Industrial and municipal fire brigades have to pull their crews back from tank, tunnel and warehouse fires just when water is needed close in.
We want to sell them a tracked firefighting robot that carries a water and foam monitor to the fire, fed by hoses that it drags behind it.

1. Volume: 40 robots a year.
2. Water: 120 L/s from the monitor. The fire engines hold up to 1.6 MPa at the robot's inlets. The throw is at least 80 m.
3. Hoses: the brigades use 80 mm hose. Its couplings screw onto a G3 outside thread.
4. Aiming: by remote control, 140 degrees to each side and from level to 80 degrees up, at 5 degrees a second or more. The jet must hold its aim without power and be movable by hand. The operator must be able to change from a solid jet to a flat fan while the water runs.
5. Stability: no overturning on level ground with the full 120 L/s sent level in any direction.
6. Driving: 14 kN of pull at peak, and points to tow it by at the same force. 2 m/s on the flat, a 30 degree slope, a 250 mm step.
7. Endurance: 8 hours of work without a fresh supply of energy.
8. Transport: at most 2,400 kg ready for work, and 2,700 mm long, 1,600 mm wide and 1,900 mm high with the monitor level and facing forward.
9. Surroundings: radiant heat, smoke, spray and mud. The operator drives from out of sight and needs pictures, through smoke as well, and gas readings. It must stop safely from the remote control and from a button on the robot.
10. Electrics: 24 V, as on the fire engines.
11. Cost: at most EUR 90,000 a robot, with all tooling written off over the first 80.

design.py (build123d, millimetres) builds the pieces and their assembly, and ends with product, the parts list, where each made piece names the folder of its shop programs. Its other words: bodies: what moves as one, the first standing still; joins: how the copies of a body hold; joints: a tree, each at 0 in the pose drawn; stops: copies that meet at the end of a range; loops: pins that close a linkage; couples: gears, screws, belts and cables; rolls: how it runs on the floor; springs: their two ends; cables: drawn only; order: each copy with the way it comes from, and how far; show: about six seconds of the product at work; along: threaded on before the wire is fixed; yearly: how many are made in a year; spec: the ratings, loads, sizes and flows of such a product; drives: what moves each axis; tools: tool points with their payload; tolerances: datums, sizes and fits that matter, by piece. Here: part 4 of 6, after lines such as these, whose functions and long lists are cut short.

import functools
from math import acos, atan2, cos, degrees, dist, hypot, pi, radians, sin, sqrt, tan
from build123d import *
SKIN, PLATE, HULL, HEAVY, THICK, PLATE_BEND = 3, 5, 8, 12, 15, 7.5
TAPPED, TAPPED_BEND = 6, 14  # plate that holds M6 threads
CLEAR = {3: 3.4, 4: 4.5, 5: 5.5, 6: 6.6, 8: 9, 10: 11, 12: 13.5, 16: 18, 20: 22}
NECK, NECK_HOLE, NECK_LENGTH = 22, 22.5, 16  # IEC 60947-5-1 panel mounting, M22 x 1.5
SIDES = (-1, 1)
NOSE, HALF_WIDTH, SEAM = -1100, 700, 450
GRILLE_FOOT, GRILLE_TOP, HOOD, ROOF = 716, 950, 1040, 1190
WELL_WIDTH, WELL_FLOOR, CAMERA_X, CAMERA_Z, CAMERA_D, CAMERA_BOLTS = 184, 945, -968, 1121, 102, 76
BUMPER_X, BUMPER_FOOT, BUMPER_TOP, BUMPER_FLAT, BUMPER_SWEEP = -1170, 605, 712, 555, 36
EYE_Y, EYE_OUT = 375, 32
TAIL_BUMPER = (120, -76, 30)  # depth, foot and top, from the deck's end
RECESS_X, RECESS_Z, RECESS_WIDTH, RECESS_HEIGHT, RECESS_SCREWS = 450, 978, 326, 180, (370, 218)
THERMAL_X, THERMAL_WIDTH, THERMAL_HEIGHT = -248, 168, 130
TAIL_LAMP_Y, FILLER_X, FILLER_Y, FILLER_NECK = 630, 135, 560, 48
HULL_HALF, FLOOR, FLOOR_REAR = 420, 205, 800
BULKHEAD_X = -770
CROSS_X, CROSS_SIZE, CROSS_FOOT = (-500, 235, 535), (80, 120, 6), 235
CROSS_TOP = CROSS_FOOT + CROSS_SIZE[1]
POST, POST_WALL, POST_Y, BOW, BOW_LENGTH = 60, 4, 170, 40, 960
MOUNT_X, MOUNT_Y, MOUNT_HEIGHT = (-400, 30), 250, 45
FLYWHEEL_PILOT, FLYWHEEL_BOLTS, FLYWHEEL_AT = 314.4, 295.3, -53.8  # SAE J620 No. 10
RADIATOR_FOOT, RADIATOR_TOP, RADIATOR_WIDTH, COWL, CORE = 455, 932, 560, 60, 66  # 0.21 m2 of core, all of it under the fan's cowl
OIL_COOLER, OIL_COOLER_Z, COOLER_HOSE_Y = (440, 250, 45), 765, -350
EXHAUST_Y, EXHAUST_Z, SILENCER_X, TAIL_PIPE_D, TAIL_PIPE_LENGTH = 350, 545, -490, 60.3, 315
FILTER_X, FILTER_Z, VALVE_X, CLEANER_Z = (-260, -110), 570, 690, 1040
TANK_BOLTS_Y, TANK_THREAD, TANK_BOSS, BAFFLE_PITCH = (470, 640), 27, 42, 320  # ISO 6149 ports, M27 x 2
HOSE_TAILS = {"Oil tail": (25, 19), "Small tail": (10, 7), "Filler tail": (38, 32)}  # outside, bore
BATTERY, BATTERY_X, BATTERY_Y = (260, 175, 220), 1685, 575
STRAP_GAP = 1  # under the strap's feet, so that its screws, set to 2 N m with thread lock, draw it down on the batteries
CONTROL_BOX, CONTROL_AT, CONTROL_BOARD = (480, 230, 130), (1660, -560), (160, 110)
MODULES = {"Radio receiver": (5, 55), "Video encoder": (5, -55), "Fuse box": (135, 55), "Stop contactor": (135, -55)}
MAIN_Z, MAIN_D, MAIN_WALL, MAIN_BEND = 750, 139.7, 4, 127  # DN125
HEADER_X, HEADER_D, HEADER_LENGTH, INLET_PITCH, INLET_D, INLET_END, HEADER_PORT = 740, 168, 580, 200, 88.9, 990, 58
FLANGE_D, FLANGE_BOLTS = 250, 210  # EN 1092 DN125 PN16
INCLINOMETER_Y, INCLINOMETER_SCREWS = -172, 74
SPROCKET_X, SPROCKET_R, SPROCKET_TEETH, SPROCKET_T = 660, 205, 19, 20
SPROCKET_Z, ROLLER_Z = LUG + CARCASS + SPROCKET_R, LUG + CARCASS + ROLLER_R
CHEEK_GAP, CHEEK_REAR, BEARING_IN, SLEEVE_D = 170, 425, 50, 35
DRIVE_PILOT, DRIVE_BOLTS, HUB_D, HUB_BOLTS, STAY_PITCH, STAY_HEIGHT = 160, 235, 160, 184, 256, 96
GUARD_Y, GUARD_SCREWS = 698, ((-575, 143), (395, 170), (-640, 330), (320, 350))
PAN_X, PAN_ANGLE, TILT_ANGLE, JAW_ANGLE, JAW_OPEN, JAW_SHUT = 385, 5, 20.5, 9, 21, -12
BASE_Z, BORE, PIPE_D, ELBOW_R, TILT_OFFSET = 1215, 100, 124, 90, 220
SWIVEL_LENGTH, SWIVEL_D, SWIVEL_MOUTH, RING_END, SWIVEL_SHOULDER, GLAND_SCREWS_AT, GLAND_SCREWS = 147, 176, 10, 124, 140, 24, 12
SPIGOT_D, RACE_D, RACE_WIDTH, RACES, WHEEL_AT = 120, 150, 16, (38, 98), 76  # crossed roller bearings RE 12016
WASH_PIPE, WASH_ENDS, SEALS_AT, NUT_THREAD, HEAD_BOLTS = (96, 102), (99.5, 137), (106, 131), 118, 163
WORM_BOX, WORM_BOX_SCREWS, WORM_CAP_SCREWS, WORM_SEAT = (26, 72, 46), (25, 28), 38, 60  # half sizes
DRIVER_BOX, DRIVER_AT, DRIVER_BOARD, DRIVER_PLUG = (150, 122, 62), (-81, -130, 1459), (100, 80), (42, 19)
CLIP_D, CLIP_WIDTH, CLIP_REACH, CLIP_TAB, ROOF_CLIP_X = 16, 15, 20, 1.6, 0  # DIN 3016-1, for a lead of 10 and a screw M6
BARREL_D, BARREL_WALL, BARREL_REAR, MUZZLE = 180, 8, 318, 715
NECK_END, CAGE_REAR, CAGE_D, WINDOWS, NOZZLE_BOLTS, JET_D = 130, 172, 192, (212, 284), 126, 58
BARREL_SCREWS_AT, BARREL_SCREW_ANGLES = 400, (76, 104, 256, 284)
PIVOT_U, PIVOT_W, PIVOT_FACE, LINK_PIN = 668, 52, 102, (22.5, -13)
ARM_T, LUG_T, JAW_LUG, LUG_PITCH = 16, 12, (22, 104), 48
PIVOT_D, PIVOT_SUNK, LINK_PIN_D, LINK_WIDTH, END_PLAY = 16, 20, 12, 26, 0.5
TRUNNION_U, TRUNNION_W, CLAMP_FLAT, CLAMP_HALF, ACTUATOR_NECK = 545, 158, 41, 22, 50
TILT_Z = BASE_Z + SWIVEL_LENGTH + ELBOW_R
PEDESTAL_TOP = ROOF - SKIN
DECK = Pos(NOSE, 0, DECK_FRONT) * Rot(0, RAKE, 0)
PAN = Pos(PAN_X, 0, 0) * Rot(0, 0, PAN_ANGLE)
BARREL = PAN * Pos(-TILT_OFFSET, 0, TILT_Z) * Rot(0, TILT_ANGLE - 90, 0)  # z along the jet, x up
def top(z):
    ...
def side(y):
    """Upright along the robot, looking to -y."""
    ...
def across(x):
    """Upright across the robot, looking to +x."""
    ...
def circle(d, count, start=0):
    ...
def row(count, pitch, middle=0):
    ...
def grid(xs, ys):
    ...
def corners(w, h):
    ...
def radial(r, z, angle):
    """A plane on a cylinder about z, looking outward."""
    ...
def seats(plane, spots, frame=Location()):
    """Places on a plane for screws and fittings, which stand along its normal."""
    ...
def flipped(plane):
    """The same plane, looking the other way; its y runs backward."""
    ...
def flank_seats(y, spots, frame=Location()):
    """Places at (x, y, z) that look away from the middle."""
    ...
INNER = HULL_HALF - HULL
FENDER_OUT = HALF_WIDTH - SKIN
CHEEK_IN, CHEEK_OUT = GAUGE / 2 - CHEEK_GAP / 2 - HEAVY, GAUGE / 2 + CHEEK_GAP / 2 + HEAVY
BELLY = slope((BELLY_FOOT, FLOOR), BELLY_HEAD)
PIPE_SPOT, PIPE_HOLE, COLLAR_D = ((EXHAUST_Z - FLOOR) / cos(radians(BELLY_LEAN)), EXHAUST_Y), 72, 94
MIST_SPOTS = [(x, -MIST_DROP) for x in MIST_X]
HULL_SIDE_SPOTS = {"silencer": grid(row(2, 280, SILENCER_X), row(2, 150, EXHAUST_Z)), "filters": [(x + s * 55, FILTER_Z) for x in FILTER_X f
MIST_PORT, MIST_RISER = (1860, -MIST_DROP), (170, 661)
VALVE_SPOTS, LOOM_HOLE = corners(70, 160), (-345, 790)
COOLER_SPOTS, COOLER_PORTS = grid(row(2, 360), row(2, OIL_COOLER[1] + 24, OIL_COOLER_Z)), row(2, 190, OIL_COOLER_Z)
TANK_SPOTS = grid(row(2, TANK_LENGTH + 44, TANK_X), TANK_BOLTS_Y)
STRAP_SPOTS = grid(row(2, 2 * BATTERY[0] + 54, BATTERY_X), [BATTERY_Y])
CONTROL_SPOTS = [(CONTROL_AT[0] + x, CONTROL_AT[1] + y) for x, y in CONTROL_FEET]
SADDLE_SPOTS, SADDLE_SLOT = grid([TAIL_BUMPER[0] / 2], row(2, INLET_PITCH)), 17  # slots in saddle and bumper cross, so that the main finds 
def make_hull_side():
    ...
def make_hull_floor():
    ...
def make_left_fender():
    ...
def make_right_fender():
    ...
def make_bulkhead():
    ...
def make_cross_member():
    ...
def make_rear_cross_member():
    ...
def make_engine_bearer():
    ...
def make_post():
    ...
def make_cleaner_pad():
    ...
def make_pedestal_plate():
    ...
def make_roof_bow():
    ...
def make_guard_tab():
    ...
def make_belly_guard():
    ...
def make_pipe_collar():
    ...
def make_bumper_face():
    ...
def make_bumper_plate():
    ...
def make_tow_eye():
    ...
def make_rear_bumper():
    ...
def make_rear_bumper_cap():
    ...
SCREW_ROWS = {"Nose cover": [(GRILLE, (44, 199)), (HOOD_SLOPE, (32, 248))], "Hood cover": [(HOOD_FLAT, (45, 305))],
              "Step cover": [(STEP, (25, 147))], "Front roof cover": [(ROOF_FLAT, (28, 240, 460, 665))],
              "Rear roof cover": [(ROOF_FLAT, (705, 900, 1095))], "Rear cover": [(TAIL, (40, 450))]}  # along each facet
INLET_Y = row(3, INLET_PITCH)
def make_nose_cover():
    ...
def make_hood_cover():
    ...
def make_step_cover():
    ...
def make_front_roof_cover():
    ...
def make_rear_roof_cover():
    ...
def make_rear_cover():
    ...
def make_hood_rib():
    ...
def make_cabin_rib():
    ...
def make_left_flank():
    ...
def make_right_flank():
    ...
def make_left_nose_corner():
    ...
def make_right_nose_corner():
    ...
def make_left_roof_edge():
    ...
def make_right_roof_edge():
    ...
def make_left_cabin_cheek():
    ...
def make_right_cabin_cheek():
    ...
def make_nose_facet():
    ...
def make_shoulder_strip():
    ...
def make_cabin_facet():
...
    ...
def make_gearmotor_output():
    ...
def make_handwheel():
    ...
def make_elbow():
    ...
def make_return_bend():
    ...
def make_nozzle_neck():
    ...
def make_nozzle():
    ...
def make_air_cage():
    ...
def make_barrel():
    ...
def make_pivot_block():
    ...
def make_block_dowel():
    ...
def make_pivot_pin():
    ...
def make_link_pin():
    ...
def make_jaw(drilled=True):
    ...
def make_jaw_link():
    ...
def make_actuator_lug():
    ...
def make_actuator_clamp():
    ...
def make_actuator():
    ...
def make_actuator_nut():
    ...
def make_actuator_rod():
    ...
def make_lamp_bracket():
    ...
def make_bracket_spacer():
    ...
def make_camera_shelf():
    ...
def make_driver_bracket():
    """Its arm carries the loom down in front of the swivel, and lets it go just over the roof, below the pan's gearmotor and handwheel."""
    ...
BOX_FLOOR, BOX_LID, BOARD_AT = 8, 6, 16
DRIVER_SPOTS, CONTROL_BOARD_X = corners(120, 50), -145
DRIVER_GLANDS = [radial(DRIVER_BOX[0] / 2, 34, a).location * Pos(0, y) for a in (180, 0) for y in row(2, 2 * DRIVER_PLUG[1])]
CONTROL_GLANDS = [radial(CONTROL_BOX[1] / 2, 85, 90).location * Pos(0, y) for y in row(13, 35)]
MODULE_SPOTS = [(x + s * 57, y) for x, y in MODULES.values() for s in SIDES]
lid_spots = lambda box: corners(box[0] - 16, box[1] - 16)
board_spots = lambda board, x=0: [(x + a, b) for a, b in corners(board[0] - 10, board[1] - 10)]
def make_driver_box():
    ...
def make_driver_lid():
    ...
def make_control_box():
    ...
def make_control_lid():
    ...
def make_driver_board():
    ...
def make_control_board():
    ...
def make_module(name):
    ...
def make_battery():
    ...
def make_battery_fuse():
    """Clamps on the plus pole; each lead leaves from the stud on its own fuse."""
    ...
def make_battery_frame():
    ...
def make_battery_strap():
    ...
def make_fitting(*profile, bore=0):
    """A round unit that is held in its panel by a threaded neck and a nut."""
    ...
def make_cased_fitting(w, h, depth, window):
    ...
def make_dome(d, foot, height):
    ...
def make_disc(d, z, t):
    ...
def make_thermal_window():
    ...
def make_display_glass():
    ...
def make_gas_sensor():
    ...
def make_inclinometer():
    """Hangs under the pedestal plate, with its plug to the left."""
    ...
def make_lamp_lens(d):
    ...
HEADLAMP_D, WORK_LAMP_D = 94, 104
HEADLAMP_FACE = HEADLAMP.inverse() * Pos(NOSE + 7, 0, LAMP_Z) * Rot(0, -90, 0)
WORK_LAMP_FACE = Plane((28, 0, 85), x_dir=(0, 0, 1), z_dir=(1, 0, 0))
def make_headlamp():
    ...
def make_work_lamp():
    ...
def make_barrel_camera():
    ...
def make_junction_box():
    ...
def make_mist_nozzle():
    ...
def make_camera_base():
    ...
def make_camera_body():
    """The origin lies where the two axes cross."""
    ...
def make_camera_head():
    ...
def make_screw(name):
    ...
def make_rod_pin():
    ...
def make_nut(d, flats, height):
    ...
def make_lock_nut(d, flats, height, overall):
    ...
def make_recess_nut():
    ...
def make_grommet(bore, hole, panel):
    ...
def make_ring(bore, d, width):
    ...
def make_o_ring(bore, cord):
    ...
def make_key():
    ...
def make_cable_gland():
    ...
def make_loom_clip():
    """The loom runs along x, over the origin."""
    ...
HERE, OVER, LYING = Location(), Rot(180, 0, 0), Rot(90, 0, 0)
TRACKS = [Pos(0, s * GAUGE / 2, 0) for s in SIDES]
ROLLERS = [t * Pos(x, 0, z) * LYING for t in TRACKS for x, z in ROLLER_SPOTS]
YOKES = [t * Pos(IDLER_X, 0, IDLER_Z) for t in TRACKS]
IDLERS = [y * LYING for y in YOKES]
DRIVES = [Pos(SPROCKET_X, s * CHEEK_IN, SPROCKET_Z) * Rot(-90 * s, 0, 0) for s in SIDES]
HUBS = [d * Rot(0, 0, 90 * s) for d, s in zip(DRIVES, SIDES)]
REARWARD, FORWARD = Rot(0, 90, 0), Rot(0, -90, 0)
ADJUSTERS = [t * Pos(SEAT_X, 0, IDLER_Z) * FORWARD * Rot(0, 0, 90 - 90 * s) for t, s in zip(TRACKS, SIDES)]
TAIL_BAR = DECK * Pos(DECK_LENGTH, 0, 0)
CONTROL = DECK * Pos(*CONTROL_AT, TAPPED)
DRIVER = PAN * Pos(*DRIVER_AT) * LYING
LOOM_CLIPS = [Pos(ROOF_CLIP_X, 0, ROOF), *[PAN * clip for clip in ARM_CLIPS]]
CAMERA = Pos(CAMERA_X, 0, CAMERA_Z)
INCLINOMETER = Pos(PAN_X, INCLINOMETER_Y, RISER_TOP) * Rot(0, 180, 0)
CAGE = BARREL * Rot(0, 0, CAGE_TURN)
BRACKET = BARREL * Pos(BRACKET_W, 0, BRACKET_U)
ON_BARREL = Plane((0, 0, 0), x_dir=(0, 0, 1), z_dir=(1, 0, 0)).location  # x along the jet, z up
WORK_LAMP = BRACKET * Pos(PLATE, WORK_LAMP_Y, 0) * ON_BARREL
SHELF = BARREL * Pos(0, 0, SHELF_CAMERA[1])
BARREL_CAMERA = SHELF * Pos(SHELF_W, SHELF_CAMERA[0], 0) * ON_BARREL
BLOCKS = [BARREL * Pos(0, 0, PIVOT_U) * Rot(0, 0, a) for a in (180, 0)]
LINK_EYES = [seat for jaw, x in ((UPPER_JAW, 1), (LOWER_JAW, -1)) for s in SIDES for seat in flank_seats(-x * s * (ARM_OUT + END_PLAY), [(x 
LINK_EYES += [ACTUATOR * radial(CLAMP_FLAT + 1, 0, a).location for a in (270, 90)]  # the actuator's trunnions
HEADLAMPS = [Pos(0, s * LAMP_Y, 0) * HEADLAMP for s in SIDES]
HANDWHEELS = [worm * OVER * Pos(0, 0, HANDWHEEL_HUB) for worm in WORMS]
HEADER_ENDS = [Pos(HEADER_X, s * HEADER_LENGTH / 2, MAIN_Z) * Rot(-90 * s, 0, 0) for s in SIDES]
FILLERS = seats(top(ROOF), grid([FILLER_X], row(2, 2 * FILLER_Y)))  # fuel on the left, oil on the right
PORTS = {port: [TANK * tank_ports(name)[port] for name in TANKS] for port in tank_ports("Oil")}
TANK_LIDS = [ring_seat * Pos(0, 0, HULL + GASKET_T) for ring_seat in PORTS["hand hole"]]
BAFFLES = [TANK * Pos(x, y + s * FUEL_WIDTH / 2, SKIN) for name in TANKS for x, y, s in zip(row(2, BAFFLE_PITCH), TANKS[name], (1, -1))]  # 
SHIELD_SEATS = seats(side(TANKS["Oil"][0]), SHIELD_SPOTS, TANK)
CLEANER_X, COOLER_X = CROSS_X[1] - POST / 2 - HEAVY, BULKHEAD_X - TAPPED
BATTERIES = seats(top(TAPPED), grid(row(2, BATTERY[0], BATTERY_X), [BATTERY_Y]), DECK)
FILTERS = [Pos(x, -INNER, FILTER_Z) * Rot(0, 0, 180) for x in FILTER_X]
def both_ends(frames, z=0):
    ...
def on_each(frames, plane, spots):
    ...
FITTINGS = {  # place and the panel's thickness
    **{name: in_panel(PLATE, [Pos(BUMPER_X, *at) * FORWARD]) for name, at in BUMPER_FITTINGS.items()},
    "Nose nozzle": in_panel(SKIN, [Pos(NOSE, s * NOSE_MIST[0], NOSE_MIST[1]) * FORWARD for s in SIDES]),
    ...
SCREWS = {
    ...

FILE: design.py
    "Cooler screw": ("ISO4017 M6x12", [Pos(COOLER_X - COWL - CORE - 4, *s) * FORWARD for s in COOLER_SPOTS]),
    "Silencer screw": ("ISO4017 M8x12", seats(side(INNER - 4), HULL_SIDE_SPOTS["silencer"])),
    "Cleaner screw": ("ISO4017 M8x12", [Pos(CLEANER_X - 4, y, CLEANER_Z + z) * FORWARD for y, z in corners(2 * POST_Y, 60)]),
    "Filter screw": ("ISO4762 M8x16", on_each(FILTERS, side(-8), grid(row(2, 110), [0]))),
    "Valve screw": ("ISO4017 M6x16", seats(top(FLOOR + TAPPED + 10), VALVE_SPOTS, Pos(VALVE_X, 0, 0))),
    "Tank screw": ("ISO4017 M8x20", seats(top(TAPPED + SKIN), [(x, s * y) for s in (1, -1) for x, y in TANK_SPOTS], DECK)),
    "Tank lid screw": ("ISO4017 M6x20", on_each(TANK_LIDS, top(HEAVY), LID_SPOTS)),
    "Shield screw": ("ISO4017 M8x20", [seat * Pos(0, 0, STANDOFF_PROFILE[2][1] + SHIELD_T) for seat in SHIELD_SEATS]),
    "Strap screw": ("ISO4017 M6x10", seats(top(TAPPED + HULL + STRAP_GAP + SKIN), STRAP_SPOTS, DECK)),
    "Control box screw": ("ISO4762 M6x12", seats(top(TAPPED + 6), CONTROL_SPOTS, DECK)),
    "Control board screw": ("ISO4762 M3x8", seats(top(BOARD_AT + 1.6), board_spots(CONTROL_BOARD, CONTROL_BOARD_X), CONTROL)),
    "Module screw": ("ISO4762 M4x8", seats(top(BOX_FLOOR + 3), MODULE_SPOTS, CONTROL)),
    "Control lid screw": ("ISO4762 M5x16", seats(top(CONTROL_BOX[2] + BOX_LID), lid_spots(CONTROL_BOX), CONTROL)),
    "Saddle screw": ("ISO4017 M10x30", seats(top(SADDLE_FOOT + PLATE), SADDLE_SPOTS, TAIL_BAR)),
    "Flange screw": ("ISO4017 M16x70", seats(top(BASE_Z + 3), circle(FLANGE_BOLTS, 8, 22.5), Pos(PAN_X, 0, 0))),
    "Orifice screw": ("ISO7380 M6x16", seats(flipped(top(PEDESTAL_TOP + BASE_FOOT - PLATE)), ORIFICE_SPOTS, Pos(PAN_X, 0, 0))),
    "Inclinometer screw": ("ISO4762 M6x16", seats(top(4), grid(row(2, INCLINOMETER_SCREWS), [0]), INCLINOMETER)),
    "Gland screw": ("ISO7380 M6x20", [f * radial(SWIVEL_D / 2, GLAND_SCREWS_AT, a).location for f in SWIVELS for a in GLAND_ANGLES]),
    "Worm box screw": ("ISO4762 M6x35", [w * Pos(-WORM_BOX[0], b, a) * FORWARD for w in WORMS for a, b in BOX_SPOTS]),
    "Gearmotor screw": ("ISO4762 M5x16", on_each(WORMS, top(WORM_BOX[1] + HULL), CAP_SPOTS)),
    "Worm cap screw": ("ISO4762 M5x20", on_each([w * OVER for w in WORMS], top(WORM_BOX[1] + HEAVY), CAP_SPOTS)),
    "Handwheel screw": ("ISO4026 M5x10", [h * across(15).location * Pos(0, SET_SCREW_AT) for h in HANDWHEELS]),
    "Nozzle screw": ("ISO4762 M8x65", seats(top(CAGE_REAR + 10), circle(NOZZLE_BOLTS, 6), CAGE)),
    "Barrel screw": ("ISO7380 M6x16", [BARREL * radial(BARREL_D / 2, BARREL_SCREWS_AT, a).location for a in BARREL_SCREW_ANGLES]),
    "Block screw": ("ISO7380 M8x20", on_each(BLOCKS, flipped(side(PIVOT_FACE)), grid([0], row(2, 30)))),
    "Pin screw": ("ISO4026 M5x20", on_each(BLOCKS, PIN_SCREW_FACE, PIN_SCREW_SPOTS)),
    "Clamp screw": ("ISO4026 M6x16", [ACTUATOR * across(ACTUATOR_NECK / 2 + 16).location]),
    "Junction screw": ("ISO4762 M6x50", seats(across(PLATE + 4), grid([0], row(2, 84)), BRACKET)),
    "Head screw": ("ISO4762 M6x30", [seat for k, f in enumerate(SWIVELS) for seat in seats(top(SWIVEL_SHOULDER), [s for s in HEAD_SPOTS if k or s not in BRACKET_SPOTS], f)]),
    "Bracket screw": ("ISO4762 M6x35", seats(top(SWIVEL_SHOULDER + PLATE), BRACKET_SPOTS, SWIVELS[0])),
    "Clip screw": ("ISO7380 M6x16", on_each(LOOM_CLIPS, top(CLIP_TAB), [(0, CLIP_REACH)])),
    "Driver box screw": ("ISO4762 M5x12", seats(flipped(top(-PLATE)), DRIVER_SPOTS, DRIVER)),
    "Driver board screw": ("ISO4762 M3x8", seats(top(BOARD_AT + 1.6), board_spots(DRIVER_BOARD), DRIVER)),
    "Driver lid screw": ("ISO4762 M5x16", seats(top(DRIVER_BOX[2] + BOX_LID), lid_spots(DRIVER_BOX), DRIVER))}

AT = {
    # hull
    "Hull floor": [HERE], "Hull side": [Pos(0, s * (HULL_HALF - HULL / 2), 0) for s in SIDES], "Bulkhead": [Pos(BULKHEAD_X, 0, 0)],
    "Left fender": [DECK], "Right fender": [DECK],
    "Cross member": [Pos(x, CHEEK_OUT, CROSS_TOP - CROSS_SIZE[1] / 2) * LYING for x in CROSS_X[:2]],
    "Rear cross member": [Pos(CROSS_X[2], INNER, CROSS_TOP - CROSS_SIZE[1] / 2) * LYING],
    "Engine bearer": [Pos(0, s * MOUNT_Y, CROSS_TOP) for s in SIDES],
    "Post": seats(top(CROSS_TOP), grid(CROSS_X[1:], row(2, 2 * POST_Y))), "Pedestal plate": [Pos(PAN_X, 0, PEDESTAL_TOP)],
    "Cleaner pad": [Pos(CLEANER_X + HEAVY, s * POST_Y, CLEANER_Z) for s in SIDES],
    "Roof bow": [Pos(CROSS_X[1] - POST / 2 - BOW / 2, BOW_LENGTH / 2, PEDESTAL_TOP - TAPPED - BOW / 2) * LYING],
    "Hood rib": [Pos(0, s * SEAM, 0) for s in SIDES], "Cabin rib": [Pos(0, s * SEAM, 0) for s in SIDES], "Camera tray": [HERE],
    "Guard tab": seats(BELLY, grid([0], row(2, 2 * INNER - 34))), "Belly guard": [BELLY.location], "Pipe collar": seats(BELLY.offset(PLATE), [PIPE_SPOT]),
    "Bumper face": [HERE], "Bumper plate": [Pos(0, 0, BUMPER_FOOT), Pos(0, 0, BUMPER_TOP - PLATE)],
    "Tow eye": [Pos(BUMPER_X, s * EYE_Y, (BUMPER_FOOT + BUMPER_TOP) / 2) for s in SIDES],
    "Rear bumper": [TAIL_BAR], "Rear bumper cap": [TAIL_BAR * Pos(0, s * (HALF_WIDTH - PLATE / 2), 0) for s in SIDES],
    # running gear
    "Track": TRACKS, "Track cheek": [t * Pos(0, s * (CHEEK_GAP + HEAVY) / 2, 0) for t in TRACKS for s in SIDES],
    "Track beam top": [t * Pos(0, 0, CROSS_FOOT) for t in TRACKS],
    "Drive plate": [Pos(SPROCKET_X, s * (CHEEK_IN - THICK / 2), SPROCKET_Z) for s in SIDES],
    "Drive stay": [Pos(x, s * (HULL_HALF + STAY_LENGTH / 2), SPROCKET_Z) for s in SIDES for x in row(2, STAY_PITCH, SPROCKET_X)],
    "Travel motor": DRIVES, "Travel hub": HUBS, "Travel hub cap": HUBS, "Sprocket": [h * Pos(0, 0, DRIVE_FACE) for h in HUBS],
    "Roller": ROLLERS, "Idler hub": IDLERS, "Idler rim": both_ends(IDLERS, 42), "Axle": ROLLERS + IDLERS,
    "Wheel bearing inner": both_ends(ROLLERS + IDLERS, BEARING_IN), "Wheel bearing outer": both_ends(ROLLERS + IDLERS, BEARING_IN),
    "Seal sleeve": both_ends(ROLLERS), "Wheel seal": both_ends(ROLLERS + IDLERS, WHEEL_HALF - 7.5),
    "Idler yoke": YOKES, "Yoke pad": YOKES, "Track adjuster": ADJUSTERS, "Adjuster ram": ADJUSTERS, "Tension nut": [a * Pos(0, 0, -THICK) * OVER for a in ADJUSTERS],

    "Slide cap": both_ends(IDLERS), "Spring seat": [t * Pos(SEAT_X, 0, 0) for t in TRACKS],
    "Spring guide": ADJUSTERS, "Recoil spring": ADJUSTERS,
    "Guard standoff": [seat for s in SIDES for seat in flank_seats(s * CHEEK_OUT, GUARD_SCREWS)] + SHIELD_SEATS, "Left track guard": [HERE], "Right track guard": [HERE],
    # engine and hydraulics
    "Engine": [ENGINE], "Engine mount": seats(top(CROSS_TOP + HEAVY), grid(MOUNT_X, row(2, 2 * MOUNT_Y))),
    "Pump coupling": [ENGINE * across(FLYWHEEL_AT).location], "Pump adapter": [ENGINE * across(0).location], "Pump": [ENGINE * Pos(HEAVY, 0, 0)],
    "Radiator": [Pos(COOLER_X, 0, 0)], "Oil cooler": [Pos(COOLER_X - COWL - CORE, 0, 0)],
    "Silencer": [Pos(SILENCER_X, EXHAUST_Y, EXHAUST_Z)], "Tail pipe": [Pos(SILENCER_X - 192, EXHAUST_Y, EXHAUST_Z) * FORWARD],
    "Air cleaner": [Pos(CLEANER_X, 0, CLEANER_Z)], "Oil filter": FILTERS, "Valve block": [Pos(VALVE_X, 0, FLOOR + TAPPED)],
    "Oil tank tub": [TANK], "Oil tank top": [TANK], "Fuel tank tub": [TANK], "Fuel tank side": [TANK], "Fuel tank top": [TANK], "Filler cap": FILLERS,
    "Oil tail": PORTS["return"][:1], "Small tail": PORTS["return"][1:], "Filler tail": PORTS["filler"], "Tank baffle": BAFFLES, "Heat shield": [TANK],
    "Tank boss": [seat for pair in zip(PORTS["outlet"], PORTS["drain"]) for seat in pair], "Drain plug": [seat * Pos(0, 0, HEAVY) for seat in PORTS["drain"]],
    "Oil cock": [PORTS["outlet"][0] * Pos(0, 0, HEAVY) * Rot(0, 0, 180)], "Fuel cock": [PORTS["outlet"][1] * Pos(0, 0, HEAVY) * Rot(0, 0, 180)],
    "Hand hole ring": PORTS["hand hole"], "Lid gasket": [seat * Pos(0, 0, HULL) for seat in PORTS["hand hole"]], "Tank lid": TANK_LIDS,
    "Level sender": on_each(TANK_LIDS, top(HEAVY), LID_PORTS[:1]), "Tank breather": on_each(TANK_LIDS, top(HEAVY), LID_PORTS[1:]),
    "Filler nut": [f * Pos(0, 0, -SKIN) * OVER for f in FILLERS], "Tank nut": [s * Pos(0, 0, -TAPPED - SKIN) * OVER for s in SCREWS["Tank screw"][1]],
    # water main
    "Riser flange": [Pos(PAN_X, 0, RISER_TOP)], "Riser": [Pos(PAN_X, 0, MAIN_Z + MAIN_BEND)], "Main elbow": [Pos(PAN_X, 0, MAIN_Z) * LYING],
    "Main pipe": [Pos(PAN_X + MAIN_BEND, 0, MAIN_Z) * REARWARD], "Header": [Pos(HEADER_X, 0, MAIN_Z) * across(0).location], "Header cap": HEADER_ENDS,
    "Inlet pipe": seats(across(HEADER_X + INLET_IN), grid(INLET_Y, [MAIN_Z])), "Hose coupling": seats(across(INLET_END), grid(INLET_Y, [MAIN_Z])),
    "Inlet saddle": [HERE], "Saddle shim": [TAIL_BAR * Pos(0, 0, TAIL_BUMPER[2])], "Saddle nut": [s * Pos(0, 0, -3 * PLATE) * OVER for s in SCREWS["Saddle screw"][1]],
    "Pressure sender": [HEADER_ENDS[0] * Pos(0, HEADER_PORT, HEAVY)], "Mist valve": [HEADER_ENDS[1] * Pos(0, HEADER_PORT, HEAVY)],
    "Hose grommet": [seat for s in SIDES for seat in flank_seats(s * HULL_HALF, [MIST_PORT], DECK)],
    "Flange seal": [Pos(PAN_X, 0, PEDESTAL_TOP + BASE_SEAL_AT)],
    "Mist nozzle": [seat for s in SIDES for seat in flank_seats(s * (FENDER_OUT - TAPPED), MIST_SPOTS, DECK)],
    # bodywork
    **{name: [HERE] for name in SCREW_ROWS},
    **{f"{hand} {name}": [HERE] for hand in ("Left", "Right") for name in ("flank", "nose corner", "cabin cheek", "roof edge")},
    **{name.capitalize(): facet_places(name) for name in ("nose facet", "shoulder strip", "cabin facet")},
    "Recess frame": [RECESS], "Console": [RECESS], "Recess end": [RECESS * Pos(0, s * (RECESS_WIDTH + SKIN) / 2, 0) for s in SIDES],
    "Recess nut": [s * Pos(0, 0, -2 * SKIN) * OVER for s in SCREWS["Recess screw"][1]], "Thermal hood": [Pos(THERMAL_X, 0, ROOF)],
    # monitor
    "Base flange": [Pos(PAN_X, 0, PEDESTAL_TOP)], "Orifice plate": [Pos(PAN_X, 0, PEDESTAL_TOP + BASE_FOOT)], "Flange washer": [s * Pos(0, 0, -3) for s in SCREWS["Flange screw"][1]],
    **{name: SWIVELS for name in ("Swivel spigot", "Spigot nut", "Wash pipe", "Swivel ring", "Swivel head", "Swivel gland", "Worm wheel", "Wheel key")},
    "Race inner": [f * Pos(0, 0, z) for f in SWIVELS for z in RACES], "Race outer": [f * Pos(0, 0, z) for f in SWIVELS for z in RACES],
    "Swivel seal": [f * Pos(0, 0, z) for f in SWIVELS for z in SEALS_AT], "Stop ear": [f * Rot(0, 0, a) for f, a in zip(SWIVELS, EAR_ANGLES)],
    "Stop pin": [seat for k, f in enumerate(SWIVELS) for seat in seats(top(SWIVEL_MOUTH + PIN_SUNK - STOP_PIN[1]), PIN_SPOTS[:k + 1], f)],
    "Grease nipple": on_each(SWIVELS, radial(SWIVEL_D / 2, 0, NIPPLE_ANGLE), grid(NIPPLES_AT, [0])),
    **{name: WORMS for name in ("Worm", "Worm box", "Gearmotor", "Gearmotor output")}, "Worm cap": [w * OVER for w in WORMS],
    "Worm bearing inner": both_ends(WORMS, WORM_SEAT), "Worm bearing outer": both_ends(WORMS, WORM_SEAT),
    "Handwheel": HANDWHEELS,
    "Elbow": [PAN * Plane((0, 0, TILT_Z), x_dir=(0, 0, -1), z_dir=(1, 0, 0)).location, BARREL * Plane((0, 0, 0), x_dir=(0, 1, 0), z_dir=(1, 0, 0)).location],
    "Return bend": [PAN * Pos(-TILT_OFFSET / 2, ELBOW_R + SWIVEL_LENGTH, TILT_Z)],
    "Nozzle neck": [CAGE], "Nozzle seal": [CAGE * Pos(0, 0, NECK_END - 1.5)], "Nozzle": [CAGE], "Air cage": [CAGE], "Barrel": [BARREL],
    "Pivot block": BLOCKS, "Block dowel": on_each(BLOCKS, flipped(side(PIVOT_FACE - DOWEL_LENGTH)), grid(DOWELS_W, [0])), "Jaw": [UPPER_JAW, LOWER_JAW],
    "Jaw bush": [seat for jaw in (UPPER_JAW, LOWER_JAW) for s in SIDES for seat in flank_seats(s * ARM_IN, [(0, 0)], jaw)],
    "Pivot pin": [seat for jaw in (UPPER_JAW, LOWER_JAW) for s in SIDES for seat in flank_seats(s * (ARM_OUT + END_PLAY), [(0, 0)], jaw)],
    "Link pin": [seat * Pos(0, 0, HULL + END_PLAY) for seat in LINK_EYES], "Link bush": LINK_EYES,
    "Jaw link": [Plane(LINK_ENDS[0] + ACROSS * s * (ARM_OUT + END_PLAY), x_dir=LINK_ENDS[1] - LINK_ENDS[0], z_dir=ACROSS * s).location for s in SIDES],
    "Actuator lug": [BARREL * Pos(0, s * (CLAMP_FLAT + 1 + HULL / 2), TRUNNION_U) for s in SIDES],
    "Actuator clamp": [ACTUATOR], "Actuator": [ACTUATOR], "Actuator rod": [ACTUATOR], "Actuator nut": [ACTUATOR * Pos(0, 0, CLAMP_HALF)],
    "Eye bush": [seat for s in SIDES for seat in flank_seats(s * (ROD_EYE / 2 - LUG_T), [(0, ROD_OUT)], ACTUATOR)],
    "Rod pin": flank_seats(-(LUG_PITCH + LUG_T) / 2, [JAW_LUG], UPPER_JAW), "Rod nut": flank_seats((LUG_PITCH + LUG_T) / 2, [JAW_LUG], UPPER_JAW),
    "Bracket spacer": seats(across(CAGE_R), grid([0], BRACKET_SCREWS_U), BARREL), "Lamp bracket": [BRACKET], "Junction box": [BRACKET * Pos(PLATE, 0, 0) * ON_BARREL],
    "Work lamp": [WORK_LAMP], "Work lamp lens": [WORK_LAMP * WORK_LAMP_FACE.location], "Camera shelf": [SHELF], "Barrel camera": [BARREL_CAMERA],
    "Stud nut": [f * Pos(0, 0, -PLATE) * OVER for f in (WORK_LAMP, BARREL_CAMERA)],
    "Driver bracket": [PAN], "Driver box": [DRIVER], "Driver lid": [DRIVER], "Driver board": [DRIVER * Pos(0, 0, BOARD_AT)], "Driver gland": [DRIVER * g for g in DRIVER_GLANDS],
    "Loom clip": LOOM_CLIPS, "Clip nut": [clip * Pos(0, CLIP_REACH, -t) * OVER for clip, t in zip(LOOM_CLIPS, (SKIN, PLATE, PLATE))],
    # electrics
    "Battery": BATTERIES, "Battery fuse": [BATTERIES[1] * Pos(95, -58, BATTERY[2]) * Rot(0, 0, 180)], "Battery frame": [DECK * Pos(0, 0, TAPPED)], "Battery strap": [DECK * Pos(0, 0, TAPPED)],
    "Loom grommet": seats(across(BULKHEAD_X), [LOOM_HOLE]), "Cooler grommet": seats(across(BULKHEAD_X), grid([COOLER_HOSE_Y], COOLER_PORTS)),
    "Inclinometer": [INCLINOMETER], "Control box": [CONTROL], "Control lid": [CONTROL], "Control board": [CONTROL * Pos(CONTROL_BOARD_X, 0, BOARD_AT)], "Control gland": [CONTROL * g for g in CONTROL_GLANDS],
    **{name: [CONTROL * Pos(*at, BOX_FLOOR)] for name, at in MODULES.items()},
    "Headlamp": HEADLAMPS, "Headlamp lens": [h * HEADLAMP_FACE for h in HEADLAMPS],
    "Camera base": [Pos(CAMERA_X, 0, WELL_FLOOR)], "Camera body": [CAMERA], "Camera head": [CAMERA], "Camera window": [CAMERA * FORWARD],
    **{name: [place for place, _ in places] for name, places in FITTINGS.items()},
    "Panel nut": [place * Pos(0, 0, -thickness) * OVER for places in FITTINGS.values() for place, thickness in places],
    **{name: places for name, (_, places) in SCREWS.items()}}
AT.update({"Radome": AT["Dome base"], "Beacon lens": AT["Beacon base"], "Thermal window": AT["Thermal camera"], "Display glass": AT["Display"]})


def copies(name, piece):
    return [place * piece for place in AT[name]]


def screws(name):
    return copies(name, make_screw(SCREWS[name][0]))


if __name__ == "__main__":
    assembly = Compound(children=[
        *copies("Hull floor", make_hull_floor()),  # Hull floor
        *copies("Hull side", make_hull_side()),  # Hull side
        *copies("Bulkhead", make_bulkhead()),  # Bulkhead
        *copies("Left fender", make_left_fender()),  # Left fender
        *copies("Right fender", make_right_fender()),  # Right fender
        *copies("Cross member", make_cross_member()),  # Cross member
        *copies("Rear cross member", make_rear_cross_member()),  # Rear cross member
        *copies("Engine bearer", make_engine_bearer()),  # Engine bearer
        *copies("Post", make_post()),  # Post
        *copies("Pedestal plate", make_pedestal_plate()),  # Pedestal plate
        *copies("Cleaner pad", make_cleaner_pad()),  # Cleaner pad
        *copies("Roof bow", make_roof_bow()),  # Roof bow
        *copies("Hood rib", make_hood_rib()),  # Hood rib
        *copies("Cabin rib", make_cabin_rib()),  # Cabin rib
        *copies("Camera tray", make_camera_tray()),  # Camera tray
        *copies("Guard tab", make_guard_tab()),  # Guard tab
        *copies("Belly guard", make_belly_guard()),  # Belly guard
        *copies("Pipe collar", make_pipe_collar()),  # Pipe collar
        *copies("Bumper face", make_bumper_face()),  # Bumper face
        *copies("Bumper plate", make_bumper_plate()),  # Bumper plate
        *copies("Tow eye", make_tow_eye()),  # Tow eye
        *copies("Rear bumper", make_rear_bumper()),  # Rear bumper
        *copies("Rear bumper cap", make_rear_bumper_cap()),  # Rear bumper cap
        *copies("Track", make_track()),  # Track
        *copies("Track cheek", make_track_cheek()),  # Track cheek
        *copies("Track beam top", make_track_beam_top()),  # Track beam top
        *copies("Drive plate", make_drive_plate()),  # Drive plate
        *copies("Drive stay", make_drive_stay()),  # Drive stay
        *copies("Travel motor", make_travel_motor()),  # Travel motor
        *copies("Travel hub", make_travel_hub()),  # Travel hub
        *copies("Travel hub cap", make_travel_hub_cap()),  # Travel hub cap
        *copies("Sprocket", make_sprocket()),  # Sprocket
        *copies("Roller", make_roller()),  # Roller
        *copies("Idler hub", make_idler_hub()),  # Idler hub
        *copies("Idler rim", make_idler_rim()),  # Idler rim
        *copies("Axle", make_axle()),  # Axle
        *copies("Wheel bearing inner", make_ring(25, 43, WHEEL_BEARING)),  # Wheel bearing inner
        *copies("Wheel bearing outer", make_ring(43.5, 62, WHEEL_BEARING)),  # Wheel bearing outer
        *copies("Seal sleeve", make_seal_sleeve()),  # Seal sleeve
        *copies("Wheel seal", make_ring(SLEEVE_D, 62, 7)),  # Wheel seal
        *copies("Idler yoke", make_idler_yoke()),  # Idler yoke
        *copies("Tension nut", make_lock_nut(TIE_D, 36, 19, 24)),  # Tension nut
        *copies("Yoke pad", make_yoke_pad()),  # Yoke pad
        *copies("Track adjuster", make_track_adjuster()),  # Track adjuster
        *copies("Adjuster ram", make_adjuster_ram()),  # Adjuster ram
        *copies("Slide cap", make_slide_cap()),  # Slide cap
        *copies("Spring seat", make_spring_seat()),  # Spring seat
        *copies("Spring guide", make_spring_guide()),  # Spring guide
        *copies("Recoil spring", make_recoil_spring()),  # Recoil spring
        *copies("Guard standoff", make_guard_standoff()),  # Guard standoff
        *copies("Left track guard", make_left_track_guard()),  # Left track guard
        *copies("Right track guard", make_right_track_guard()),  # Right track guard
        *copies("Engine", make_engine()),  # Engine
        *copies("Engine mount", make_engine_mount()),  # Engine mount
        *copies("Pump coupling", make_pump_coupling()),  # Pump coupling
        *copies("Pump adapter", make_pump_adapter()),  # Pump adapter
        *copies("Pump", make_pump()),  # Pump
        *copies("Radiator", make_radiator()),  # Radiator
        *copies("Oil cooler", make_oil_cooler()),  # Oil cooler
        *copies("Silencer", make_silencer()),  # Silencer
        *copies("Tail pipe", make_tail_pipe()),  # Tail pipe
        *copies("Air cleaner", make_air_cleaner()),  # Air cleaner
        *copies("Oil filter", make_oil_filter()),  # Oil filter
        *copies("Valve block", make_valve_block()),  # Valve block
        *copies("Oil tank tub", make_oil_tank_tub()),  # Oil tank tub
        *copies("Oil tank top", make_oil_tank_top()),  # Oil tank top
        *copies("Fuel tank tub", make_fuel_tank_tub()),  # Fuel tank tub
        *copies("Fuel tank side", make_fuel_tank_side()),  # Fuel tank side
        *copies("Fuel tank top", make_fuel_tank_top()),  # Fuel tank top
        *copies("Filler cap", make_filler_cap()),  # Filler cap
        *copies("Oil tail", make_oil_tail()),  # Oil tail
        *copies("Small tail", make_small_tail()),  # Small tail
        *copies("Filler tail", make_filler_tail()),  # Filler tail
        *copies("Tank baffle", make_tank_baffle()),  # Tank baffle
        *copies("Tank boss", make_tank_boss()),  # Tank boss
        *copies("Hand hole ring", make_hand_hole_ring()),  # Hand hole ring
        *copies("Lid gasket", make_hand_hole_ring(GASKET_T, CLEAR[6])),  # Lid gasket
        *copies("Tank lid", make_tank_lid()),  # Tank lid
        *copies("Level sender", make_level_sender()),  # Level sender
        *copies("Tank breather", make_tank_breather()),  # Tank breather
        *copies("Drain plug", make_drain_plug()),  # Drain plug
        *copies("Oil cock", make_tank_cock("Oil tail")),  # Oil cock
        *copies("Fuel cock", make_tank_cock("Small tail")),  # Fuel cock
        *copies("Heat shield", make_heat_shield()),  # Heat shield
        *copies("Filler nut", make_nut(FILLER_NECK, 55, 8)),  # Filler nut
        *copies("Tank nut", make_lock_nut(8, 13, 6.8, 9.2)),  # Tank nut
        *copies("Riser flange", make_riser_flange()),  # Riser flange
        *copies("Riser", make_riser()),  # Riser
        *copies("Main elbow", make_main_elbow()),  # Main elbow
        *copies("Main pipe", make_main_pipe()),  # Main pipe
        *copies("Header", make_header()),  # Header
        *copies("Header cap", make_header_cap()),  # Header cap
        *copies("Inlet pipe", make_inlet_pipe()),  # Inlet pipe
        *copies("Hose coupling", make_hose_coupling()),  # Hose coupling
        *copies("Inlet saddle", make_inlet_saddle()),  # Inlet saddle
        *copies("Saddle shim", make_saddle_shim()),  # Saddle shim
        *copies("Saddle nut", make_lock_nut(10, 16, 8.4, 11.4)),  # Saddle nut
        *copies("Pressure sender", make_pressure_sender()),  # Pressure sender
        *copies("Mist valve", make_mist_valve()),  # Mist valve
        *copies("Hose grommet", make_grommet(12.4, 20, HULL)),  # Hose grommet
        *copies("Flange seal", make_o_ring(125, 4)),  # Flange seal
        *copies("Mist nozzle", make_mist_nozzle()),  # Mist nozzle
        *copies("Nose cover", make_nose_cover()),  # Nose cover
        *copies("Hood cover", make_hood_cover()),  # Hood cover
        *copies("Step cover", make_step_cover()),  # Step cover
        *copies("Front roof cover", make_front_roof_cover()),  # Front roof cover
        *copies("Rear roof cover", make_rear_roof_cover()),  # Rear roof cover
        *copies("Rear cover", make_rear_cover()),  # Rear cover
        *copies("Left flank", make_left_flank()),  # Left flank
        *copies("Left nose corner", make_left_nose_corner()),  # Left nose corner
        *copies("Left cabin cheek", make_left_cabin_cheek()),  # Left cabin cheek
        *copies("Left roof edge", make_left_roof_edge()),  # Left roof edge
        *copies("Right flank", make_right_flank()),  # Right flank
        *copies("Right nose corner", make_right_nose_corner()),  # Right nose corner
        *copies("Right cabin cheek", make_right_cabin_cheek()),  # Right cabin cheek
        *copies("Right roof edge", make_right_roof_edge()),  # Right roof edge
        *copies("Nose facet", make_nose_facet()),  # Nose facet
        *copies("Shoulder strip", make_shoulder_strip()),  # Shoulder strip
        *copies("Cabin facet", make_cabin_facet()),  # Cabin facet
        *copies("Recess frame", make_recess_frame()),  # Recess frame
        *copies("Console", make_console()),  # Console
        *copies("Recess end", make_recess_end()),  # Recess end
        *copies("Recess nut", make_recess_nut()),  # Recess nut
        *copies("Thermal hood", make_thermal_hood()),  # Thermal hood
        *copies("Base flange", make_base_flange()),  # Base flange
        *copies("Orifice plate", make_orifice_plate()),  # Orifice plate
        *copies("Flange washer", make_ring(17, 30, 3)),  # Flange washer
        *copies("Swivel spigot", make_swivel_spigot()),  # Swivel spigot
        *copies("Swivel ring", make_swivel_ring()),  # Swivel ring
        *copies("Swivel gland", make_swivel_gland()),  # Swivel gland
        *copies("Worm wheel", make_worm_wheel()),  # Worm wheel
        *copies("Wheel key", make_key()),  # Wheel key
        *copies("Race inner", make_ring(SPIGOT_D, 133.8, RACE_WIDTH)),  # Race inner
        *copies("Race outer", make_ring(134.2, RACE_D, RACE_WIDTH)),  # Race outer
        *copies("Spigot nut", make_spigot_nut()),  # Spigot nut
        *copies("Wash pipe", make_wash_pipe()),  # Wash pipe
        *copies("Swivel head", make_swivel_head()),  # Swivel head
        *copies("Stop ear", make_stop_ear()),  # Stop ear
        *copies("Stop pin", make_stop_pin()),  # Stop pin
        *copies("Grease nipple", make_grease_nipple()),  # Grease nipple
        *copies("Swivel seal", make_o_ring(WASH_PIPE[1], 3)),  # Swivel seal
        *copies("Worm", make_worm()),  # Worm
        *copies("Worm box", make_worm_box()),  # Worm box
        *copies("Gearmotor", make_gearmotor()),  # Gearmotor
        *copies("Gearmotor output", make_gearmotor_output()),  # Gearmotor output
        *copies("Worm cap", make_worm_cap()),  # Worm cap
        *copies("Worm bearing inner", make_ring(17, 24.4, 12)),  # Worm bearing inner
        *copies("Worm bearing outer", make_ring(24.9, 40, 12)),  # Worm bearing outer
        *copies("Handwheel", make_handwheel()),  # Handwheel
        *copies("Elbow", make_elbow()),  # Elbow
        *copies("Return bend", make_return_bend()),  # Return bend
        *copies("Nozzle neck", make_nozzle_neck()),  # Nozzle neck
        *copies("Nozzle seal", make_o_ring(103, 4)),  # Nozzle seal
        *copies("Nozzle", make_nozzle()),  # Nozzle
        *copies("Air cage", make_air_cage()),  # Air cage
        *copies("Barrel", make_barrel()),  # Barrel
        *copies("Pivot block", make_pivot_block()),  # Pivot block
        *copies("Block dowel", make_block_dowel()),  # Block dowel
        *copies("Jaw", make_jaw()),  # Jaw
        *copies("Jaw bush", make_ring(PIVOT_D + 0.03, PIVOT_D + 2.04, ARM_T)),  # Jaw bush
        *copies("Pivot pin", make_pivot_pin()),  # Pivot pin
        *copies("Link pin", make_link_pin()),  # Link pin
        *copies("Link bush", make_ring(LINK_PIN_D + 0.08, LINK_PIN_D + 2.04, HULL)),  # Link bush
        *copies("Jaw link", make_jaw_link()),  # Jaw link
        *copies("Actuator lug", make_actuator_lug()),  # Actuator lug
        *copies("Actuator clamp", make_actuator_clamp()),  # Actuator clamp
        *copies("Actuator", make_actuator()),  # Actuator
        *copies("Actuator rod", make_actuator_rod()),  # Actuator rod
        *copies("Actuator nut", make_actuator_nut()),  # Actuator nut
        *copies("Eye bush", make_ring(10.03, 12.04, LUG_T)),  # Eye bush
        *copies("Rod pin", make_rod_pin()),  # Rod pin
        *copies("Rod nut", make_lock_nut(8, 13, 6.8, 9.2)),  # Rod nut
        *copies("Bracket spacer", make_bracket_spacer()),  # Bracket spacer
        *copies("Lamp bracket", make_lamp_bracket()),  # Lamp bracket
        *copies("Junction box", make_junction_box()),  # Junction box
        *copies("Work lamp", make_work_lamp()),  # Work lamp
        *copies("Work lamp lens", make_lamp_lens(WORK_LAMP_D)),  # Work lamp lens
        *copies("Camera shelf", make_camera_shelf()),  # Camera shelf
        *copies("Barrel camera", make_barrel_camera()),  # Barrel camera
        *copies("Stud nut", make_lock_nut(8, 13, 6.8, 9.2)),  # Stud nut
        *copies("Driver bracket", make_driver_bracket()),  # Driver bracket
        *copies("Driver box", make_driver_box()),  # Driver box
        *copies("Driver lid", make_driver_lid()),  # Driver lid
        *copies("Driver board", make_driver_board()),  # Driver board
        *copies("Driver gland", make_cable_gland()),  # Driver gland
        *copies("Loom clip", make_loom_clip()),  # Loom clip
        *copies("Clip nut", make_lock_nut(6, 10, 5.2, 7)),  # Clip nut
        *copies("Battery", make_battery()),  # Battery
        *copies("Battery fuse", make_battery_fuse()),  # Battery fuse
        *copies("Battery frame", make_battery_frame()),  # Battery frame
        *copies("Battery strap", make_battery_strap()),  # Battery strap
        *copies("Loom grommet", make_grommet(10.4, 50, TAPPED)),  # Loom grommet
        *copies("Cooler grommet", make_grommet(22.4, 32, TAPPED)),  # Cooler grommet
        *copies("Control box", make_control_box()),  # Control box
        *copies("Control lid", make_control_lid()),  # Control lid
        *copies("Control board", make_control_board()),  # Control board
        *copies("Control gland", make_cable_gland()),  # Control gland
        *copies("Radio receiver", make_module("Radio receiver")),  # Radio receiver
        *copies("Video encoder", make_module("Video encoder")),  # Video encoder
        *copies("Fuse box", make_module("Fuse box")),  # Fuse box
        *copies("Stop contactor", make_module("Stop contactor")),  # Stop contactor
        *copies("Headlamp", make_headlamp()),  # Headlamp
        *copies("Headlamp lens", make_lamp_lens(HEADLAMP_D)),  # Headlamp lens
        *copies("Camera base", make_camera_base()),  # Camera base
        *copies("Camera body", make_camera_body()),  # Camera body

        *copies("Camera head", make_camera_head()),  # Camera head
        *copies("Camera window", make_disc(42, 42, 4)),  # Camera window
        *copies("Range sensor", make_fitting((18, 0), (18, 14), (16, 14), (16, 20), (18, 20), (18, 42, 2))),  # Range sensor
        *copies("Front camera", make_fitting((17, 0), (17, 4, 1), (10, 4), (10, 2))),  # Front camera
        *copies("Bumper sensor", make_fitting((16, 0), (16, 4, 2))),  # Bumper sensor
        *copies("Bumper nozzle", make_fitting((13, 0), (13, 3), (7, 3), (7, 14, 3), bore=2)),  # Bumper nozzle
        *copies("Nose nozzle", make_fitting((13, 0), (13, 3), (7, 3), (7, 10, 3), bore=2)),  # Nose nozzle
        *copies("Dome base", make_fitting((20, 0), (20, 12), (27, 22), (27, 40))),  # Dome base
        *copies("Aerial base", make_fitting((17, 0), (17, 24, 3))),  # Aerial base
        *copies("Beacon base", make_fitting((44, 0), (48, 20), (48, 34, 2))),  # Beacon base
        *copies("Gas sensor", make_gas_sensor()),  # Gas sensor
        *copies("Inclinometer", make_inclinometer()),  # Inclinometer
        *copies("Loom gland", make_fitting((16, 0), (16, 12, 3), bore=10.4)),  # Loom gland
        *copies("Thermal camera", make_cased_fitting(50, 108, 98, (across(-23), [(0, 64)], 96, 56))),  # Thermal camera
        *copies("Tail lamp", make_cased_fitting(56, 100, 56, (across(28), [(0, 30)], 84, 36))),  # Tail lamp
        *copies("Display", make_cased_fitting(112, 130, 22, (top(22), [(0, 22)], 92, 66))),  # Display
        *copies("Stop button", make_fitting((15, 0), (15, 18), (21, 20), (21, 32, 5))),  # Stop button
        *copies("Isolator", make_fitting((30, 0), (30, 12, 2), (18, 12), (16, 34, 3))),  # Isolator
        *copies("Key switch", make_fitting((15, 0), (15, 8, 1), (9, 8), (9, 20, 1))),  # Key switch
        *copies("Push button", make_fitting((15, 0), (15, 9, 1), (11, 9), (11, 12, 1))),  # Push button
        *copies("Mode switch", make_fitting((15, 0), (15, 8, 1), (6, 8), (5, 26, 1))),  # Mode switch
        *copies("Panel nut", make_nut(NECK, 28, 6)),  # Panel nut
        *screws("Nose cover screw"),  # Nose cover screw
        *screws("Hood cover screw"),  # Hood cover screw
        *screws("Step cover screw"),  # Step cover screw
        *screws("Front roof cover screw"),  # Front roof cover screw
        *screws("Rear roof cover screw"),  # Rear roof cover screw
        *screws("Rear cover screw"),  # Rear cover screw
        *screws("Shell screw"),  # Shell screw
        *screws("Flank screw"),  # Flank screw
        *screws("Mist screw"),  # Mist screw
        *screws("Recess screw"),  # Recess screw
        *screws("Belly screw"),  # Belly screw
        *screws("Guard screw"),  # Guard screw
        *screws("Camera screw"),  # Camera screw
        *screws("Headlamp screw"),  # Headlamp screw
        *screws("Roller screw"),  # Roller screw
        *screws("Idler screw"),  # Idler screw
        *screws("Rim screw"),  # Rim screw
        *screws("Drive screw"),  # Drive screw
        *screws("Sprocket screw"),  # Sprocket screw
        *screws("Mount screw"),  # Mount screw
        *screws("Coupling screw"),  # Coupling screw
        *screws("Bell screw"),  # Bell screw
        *screws("Pump screw"),  # Pump screw
        *screws("Cooler screw"),  # Cooler screw
        *screws("Radiator screw"),  # Radiator screw
        *screws("Shield screw"),  # Shield screw
        *screws("Tank lid screw"),  # Tank lid screw
        *screws("Silencer screw"),  # Silencer screw
        *screws("Cleaner screw"),  # Cleaner screw
        *screws("Filter screw"),  # Filter screw
        *screws("Valve screw"),  # Valve screw
        *screws("Tank screw"),  # Tank screw
        *screws("Strap screw"),  # Strap screw
        *screws("Control box screw"),  # Control box screw
        *screws("Control board screw"),  # Control board screw
        *screws("Module screw"),  # Module screw
        *screws("Control lid screw"),  # Control lid screw
        *screws("Saddle screw"),  # Saddle screw
        *screws("Flange screw"),  # Flange screw
        *screws("Orifice screw"),  # Orifice screw
        *screws("Inclinometer screw"),  # Inclinometer screw
        *screws("Gland screw"),  # Gland screw
        *screws("Head screw"),  # Head screw
        *screws("Worm box screw"),  # Worm box screw
        *screws("Gearmotor screw"),  # Gearmotor screw
        *screws("Worm cap screw"),  # Worm cap screw
        *screws("Handwheel screw"),  # Handwheel screw
        *screws("Nozzle screw"),  # Nozzle screw
        *screws("Barrel screw"),  # Barrel screw
        *screws("Block screw"),  # Block screw
        *screws("Pin screw"),  # Pin screw
        *screws("Clamp screw"),  # Clamp screw
        *screws("Junction screw"),  # Junction screw
        *screws("Bracket screw"),  # Bracket screw
        *screws("Clip screw"),  # Clip screw
        *screws("Driver box screw"),  # Driver box screw
        *screws("Driver board screw"),  # Driver board screw
        *screws("Driver lid screw"),  # Driver lid screw
        *copies("Radome", make_dome(54, 40, 28)),  # Radome
        *copies("Beacon lens", make_dome(86, 34, 90)),  # Beacon lens
        *copies("Thermal window", make_thermal_window()),  # Thermal window
        *copies("Display glass", make_display_glass()),  # Display glass
    ])

# ======================================================================== The product
RED, BLACK, YELLOW = "#e0141e paint", "#17181a paint", "#f2b418 paint"
SHEET, FRAME, STEEL, STAINLESS, BAR, CAST, LIGHT = "steel DC01", "structural steel S355", "steel C45", "stainless steel 304", "aluminium 6061-T6", "aluminium A356", "aluminium 5052-H32"
ALLOY, BRONZE = "alloy steel 42CrMo4", "phosphor bronze"
HULL_PIECES = ["Hull floor", "Hull side", "Bulkhead", "Left fender", "Right fender", "Cross member", "Rear cross member", "Engine bearer", "Post", "Roof bow", "Hood rib",
               "Cabin rib", "Camera tray", "Guard tab", "Bumper face", "Bumper plate", "Tow eye", "Rear bumper", "Rear bumper cap", "Track cheek", "Track beam top",
               "Drive plate", "Drive stay", "Spring seat", "Spring guide", "Guard standoff", "Battery frame", "Cleaner pad", "Pedestal plate"]
UNDERCARRIAGE = ["Hull floor", "Hull side", "Cross member", "Guard tab", "Track cheek", "Track beam top", "Drive plate", "Drive stay", "Spring seat", "Spring guide", "Guard standoff"]
SHELL_PIECES = [f"{hand} {name}" for hand in ("Left", "Right") for name in ("flank", "nose corner", "cabin cheek", "roof edge")] + ["Nose facet", "Shoulder strip", "Cabin facet"]
MADE = [
    (FRAME, RED, [name for name in HULL_PIECES if name not in UNDERCARRIAGE]),
    (FRAME, BLACK, UNDERCARRIAGE + ["Idler yoke", "Yoke pad", "Idler rim", "Pump adapter", "Battery strap", "Oil tank tub", "Oil tank top", "Fuel tank tub", "Fuel tank top", *HOSE_TAILS,
                                     "Fuel tank side", "Tank boss", "Hand hole ring", "Tank lid", "Worm cap"]),
    (FRAME, "steel", ["Tank baffle"]),
    (FRAME, "#2c2624 paint", ["Belly guard", "Pipe collar"]),
    (SHEET, RED, [*SCREW_ROWS, *SHELL_PIECES, "Recess frame", "Console", "Recess end"]),
    (SHEET, BLACK, ["Left track guard", "Right track guard"]),
    (STEEL, BLACK, ["Sprocket", "Roller", "Idler hub"]),
    (STEEL, "zinc steel", ["Axle", "Seal sleeve", "Slide cap"]),
    ("spring steel", BLACK, ["Recoil spring"]),
    (STAINLESS, "stainless steel", ["Riser flange", "Riser", "Main pipe", "Header", "Header cap", "Inlet pipe", "Inlet saddle", "Saddle shim", "Tail pipe", "Heat shield", "Thermal hood",
                                    "Wash pipe", "Spigot nut", "Pivot pin", "Link pin", "Orifice plate"]),
    (ALLOY, "blackened steel", ["Worm"]),
    (BRONZE, "bronze", ["Worm wheel"]),
    (CAST, RED, ["Elbow", "Return bend"]),  # the foundry also ages its castings to T6
    (CAST, YELLOW, ["Jaw"]),
    (BAR, RED, ["Swivel spigot", "Swivel ring", "Swivel head", "Stop ear", "Nozzle neck", "Air cage", "Barrel", "Camera shelf", "Base flange"]),
    (BAR, BLACK, ["Worm box", "Nozzle", "Bracket spacer"]),
    (BAR, "aluminium", ["Swivel gland", "Pivot block"]),
    (BAR, YELLOW, ["Handwheel", "Actuator clamp", "Actuator lug", "Jaw link"]),
    (LIGHT, BLACK, ["Lamp bracket", "Driver bracket"]),
    ("FR4", "green", ["Driver board", "Control board"])]
PITCH = {3: 0.5, 4: 0.7, 5: 0.8, 6: 1, 8: 1.25, 10: 1.5, 12: 1.75, 16: 1.5, 20: 1.5, NECK: 1.5, TANK_THREAD: 2, NUT_THREAD: 1.5, FILLER_NECK: 1.5, ACTUATOR_NECK: 1.5, THREAD_G3: 2.309}


def thread(d, plane, spots, depth, male=False, pitch=None):
    return [{"male": male, "d": d, "pitch": pitch or PITCH[d], "from": tuple(plane.from_local_coords(s)), "to": tuple(plane.from_local_coords((*s, -depth)))} for s in spots]


def unit(name, finish, grams, threads=(), material=None):
    return {"bought": name, "finish": finish, "grams": grams, **({"threads": threads} if threads else {}), **({"material": material} if material else {})}


def box_threads(box, board, glands):
    return thread(5, top(box[2]), lid_spots(box), 16) + thread(3, top(BOARD_AT), board, 9) + [t for g in glands for t in thread(16, Plane(g), [(0, 0)], 4)]


MIDDLE = [(0, 0)]
NECK_THREAD, STUD, PORT = thread(NECK, top(0), MIDDLE, NECK_LENGTH, True), thread(8, top(0), MIDDLE, 16, True), thread(20, top(0), MIDDLE, HEAVY, True)
TANK_PORT = thread(TANK_THREAD, top(0), MIDDLE, HEAVY, True)
TRAVEL_DRIVE = "hydraulic travel drive: two-speed 20 cm3 piston motor, planetary gearbox 24:1, spring brake, speed pickup, 25 MPa"
GEARMOTOR = "DC motor 24 V 100 W, 3350 rpm, with planetary gear 45:1, 10.2 N m, and multi-turn absolute encoder 5 V SSI, IP67"
LINEAR = "linear actuator 24 V 75 W, 5000 N, 5 mm/s, stroke 60, self-locking, with end switches, neck M50 x 1.5, IP67"
PTZ, DOME_AERIAL, BEACON_LAMP = "zoom camera 12 V 20 W with pan motor, tilt motor, their drivers and slip ring, CAN, IP66", "dome aerial for the video link", "LED beacon 24 V 6 W"
THERMAL, SCREEN, WORK, HEAD = "thermal camera 12 V 4 W", "engine display 24 V 5 W, CAN", "LED work lamp 24 V 27 W", "LED headlamp 24 V 21 W with stirrup"
DRIVER_CASE, CONTROL_CASE = "die-cast enclosure 150 x 122 x 68, IP66", "cast enclosure 480 x 230 x 136 with feet, IP66"
RACE = "crossed roller bearing RE 12016 UU, one-piece outer ring, 120 x 150 x 16"  # the first of each pair bears 13 kN of end load at 1.6 MPa, both the jet's recoil
THRUST = "angular contact ball bearing 7203-B-2RS, 17 x 40 x 12"  # 5.6 kN along the worm at peak; the shims that set the end play are left out
WHEEL_RACE = "ball bearing 6305-2RS, 25 x 62 x 17"  # a roller's pair bears 23 kN at rest
ADJUSTER = "grease track adjuster, cylinder of 36 bore and 80 stroke, with spring flange, M24 tie rod and filling valve"
BOUGHT = {
    "Track": unit("rubber track 250 x 72 x 57 with steel cores", "#232022 rubber", 78000, material="rubber"),
    "Travel motor": unit(TRAVEL_DRIVE, BLACK, 19000), "Travel hub cap": unit(TRAVEL_DRIVE, "#3a4046 paint", 1700),
    "Travel hub": unit(TRAVEL_DRIVE, BLACK, 15000, thread(12, top(DRIVE_FACE - SPROCKET_T / 2), circle(HUB_BOLTS, 9), 21)),
    "Wheel bearing inner": unit(WHEEL_RACE, "steel", 80), "Wheel bearing outer": unit(WHEEL_RACE, "steel", 150),
    "Wheel seal": unit("shaft seal DIN 3760 35 x 62 x 7", "black rubber", 22, material="rubber NBR"),
    "Engine": unit("water-cooled four-cylinder diesel engine 46 kW at 2200 rpm, with fan, 24 V starter, 60 A alternator, glow relay and governor actuator, SAE 4", "#46505a paint", 245000,
                   thread(10, across(0), BELL_SPOTS, 24) + thread(10, across(FLYWHEEL_AT), COUPLING_SPOTS, 18)),
    "Engine mount": unit("rubber engine mount 70 x 45, M12", "black rubber", 420, thread(12, top(0), MIDDLE, HEAVY, True) + thread(12, top(MOUNT_HEIGHT), MIDDLE, 22)),
    "Pump coupling": unit("flywheel flange coupling SAE J620 No. 10, SAE B 13-tooth spline, 52 long", "black plastic", 2400),  # the spline is drawn round
    "Pump": unit("tandem variable piston pump 2 x 28 cm3 with charge pump and 24 V proportional control, SAE B", "#2b3f66 paint", 52000),
    "Radiator": unit("engine radiator 560 x 477 with fan cowl, filler neck and 0.9 bar cap", "aluminium", 16000, thread(6, flipped(across(-COWL - CORE)), [(y, -z) for y, z in COOLER_SPOTS], 12)),
    "Oil cooler": unit("oil cooler 440 x 250", "aluminium", 7000),
    "Silencer": unit("spark-arresting silencer 110 x 425", "stainless steel", 5500, material=STAINLESS),
    "Air cleaner": unit("air cleaner with bracket and restriction switch", "black plastic", 2600),
    "Oil filter": unit("spin-on hydraulic filter with head and blockage switch", "#d8d8d0 paint", 1900),
    "Valve block": unit("hydraulic valve block 24 V 2 x 20 W for brake release and speed range", "zinc steel", 7000),
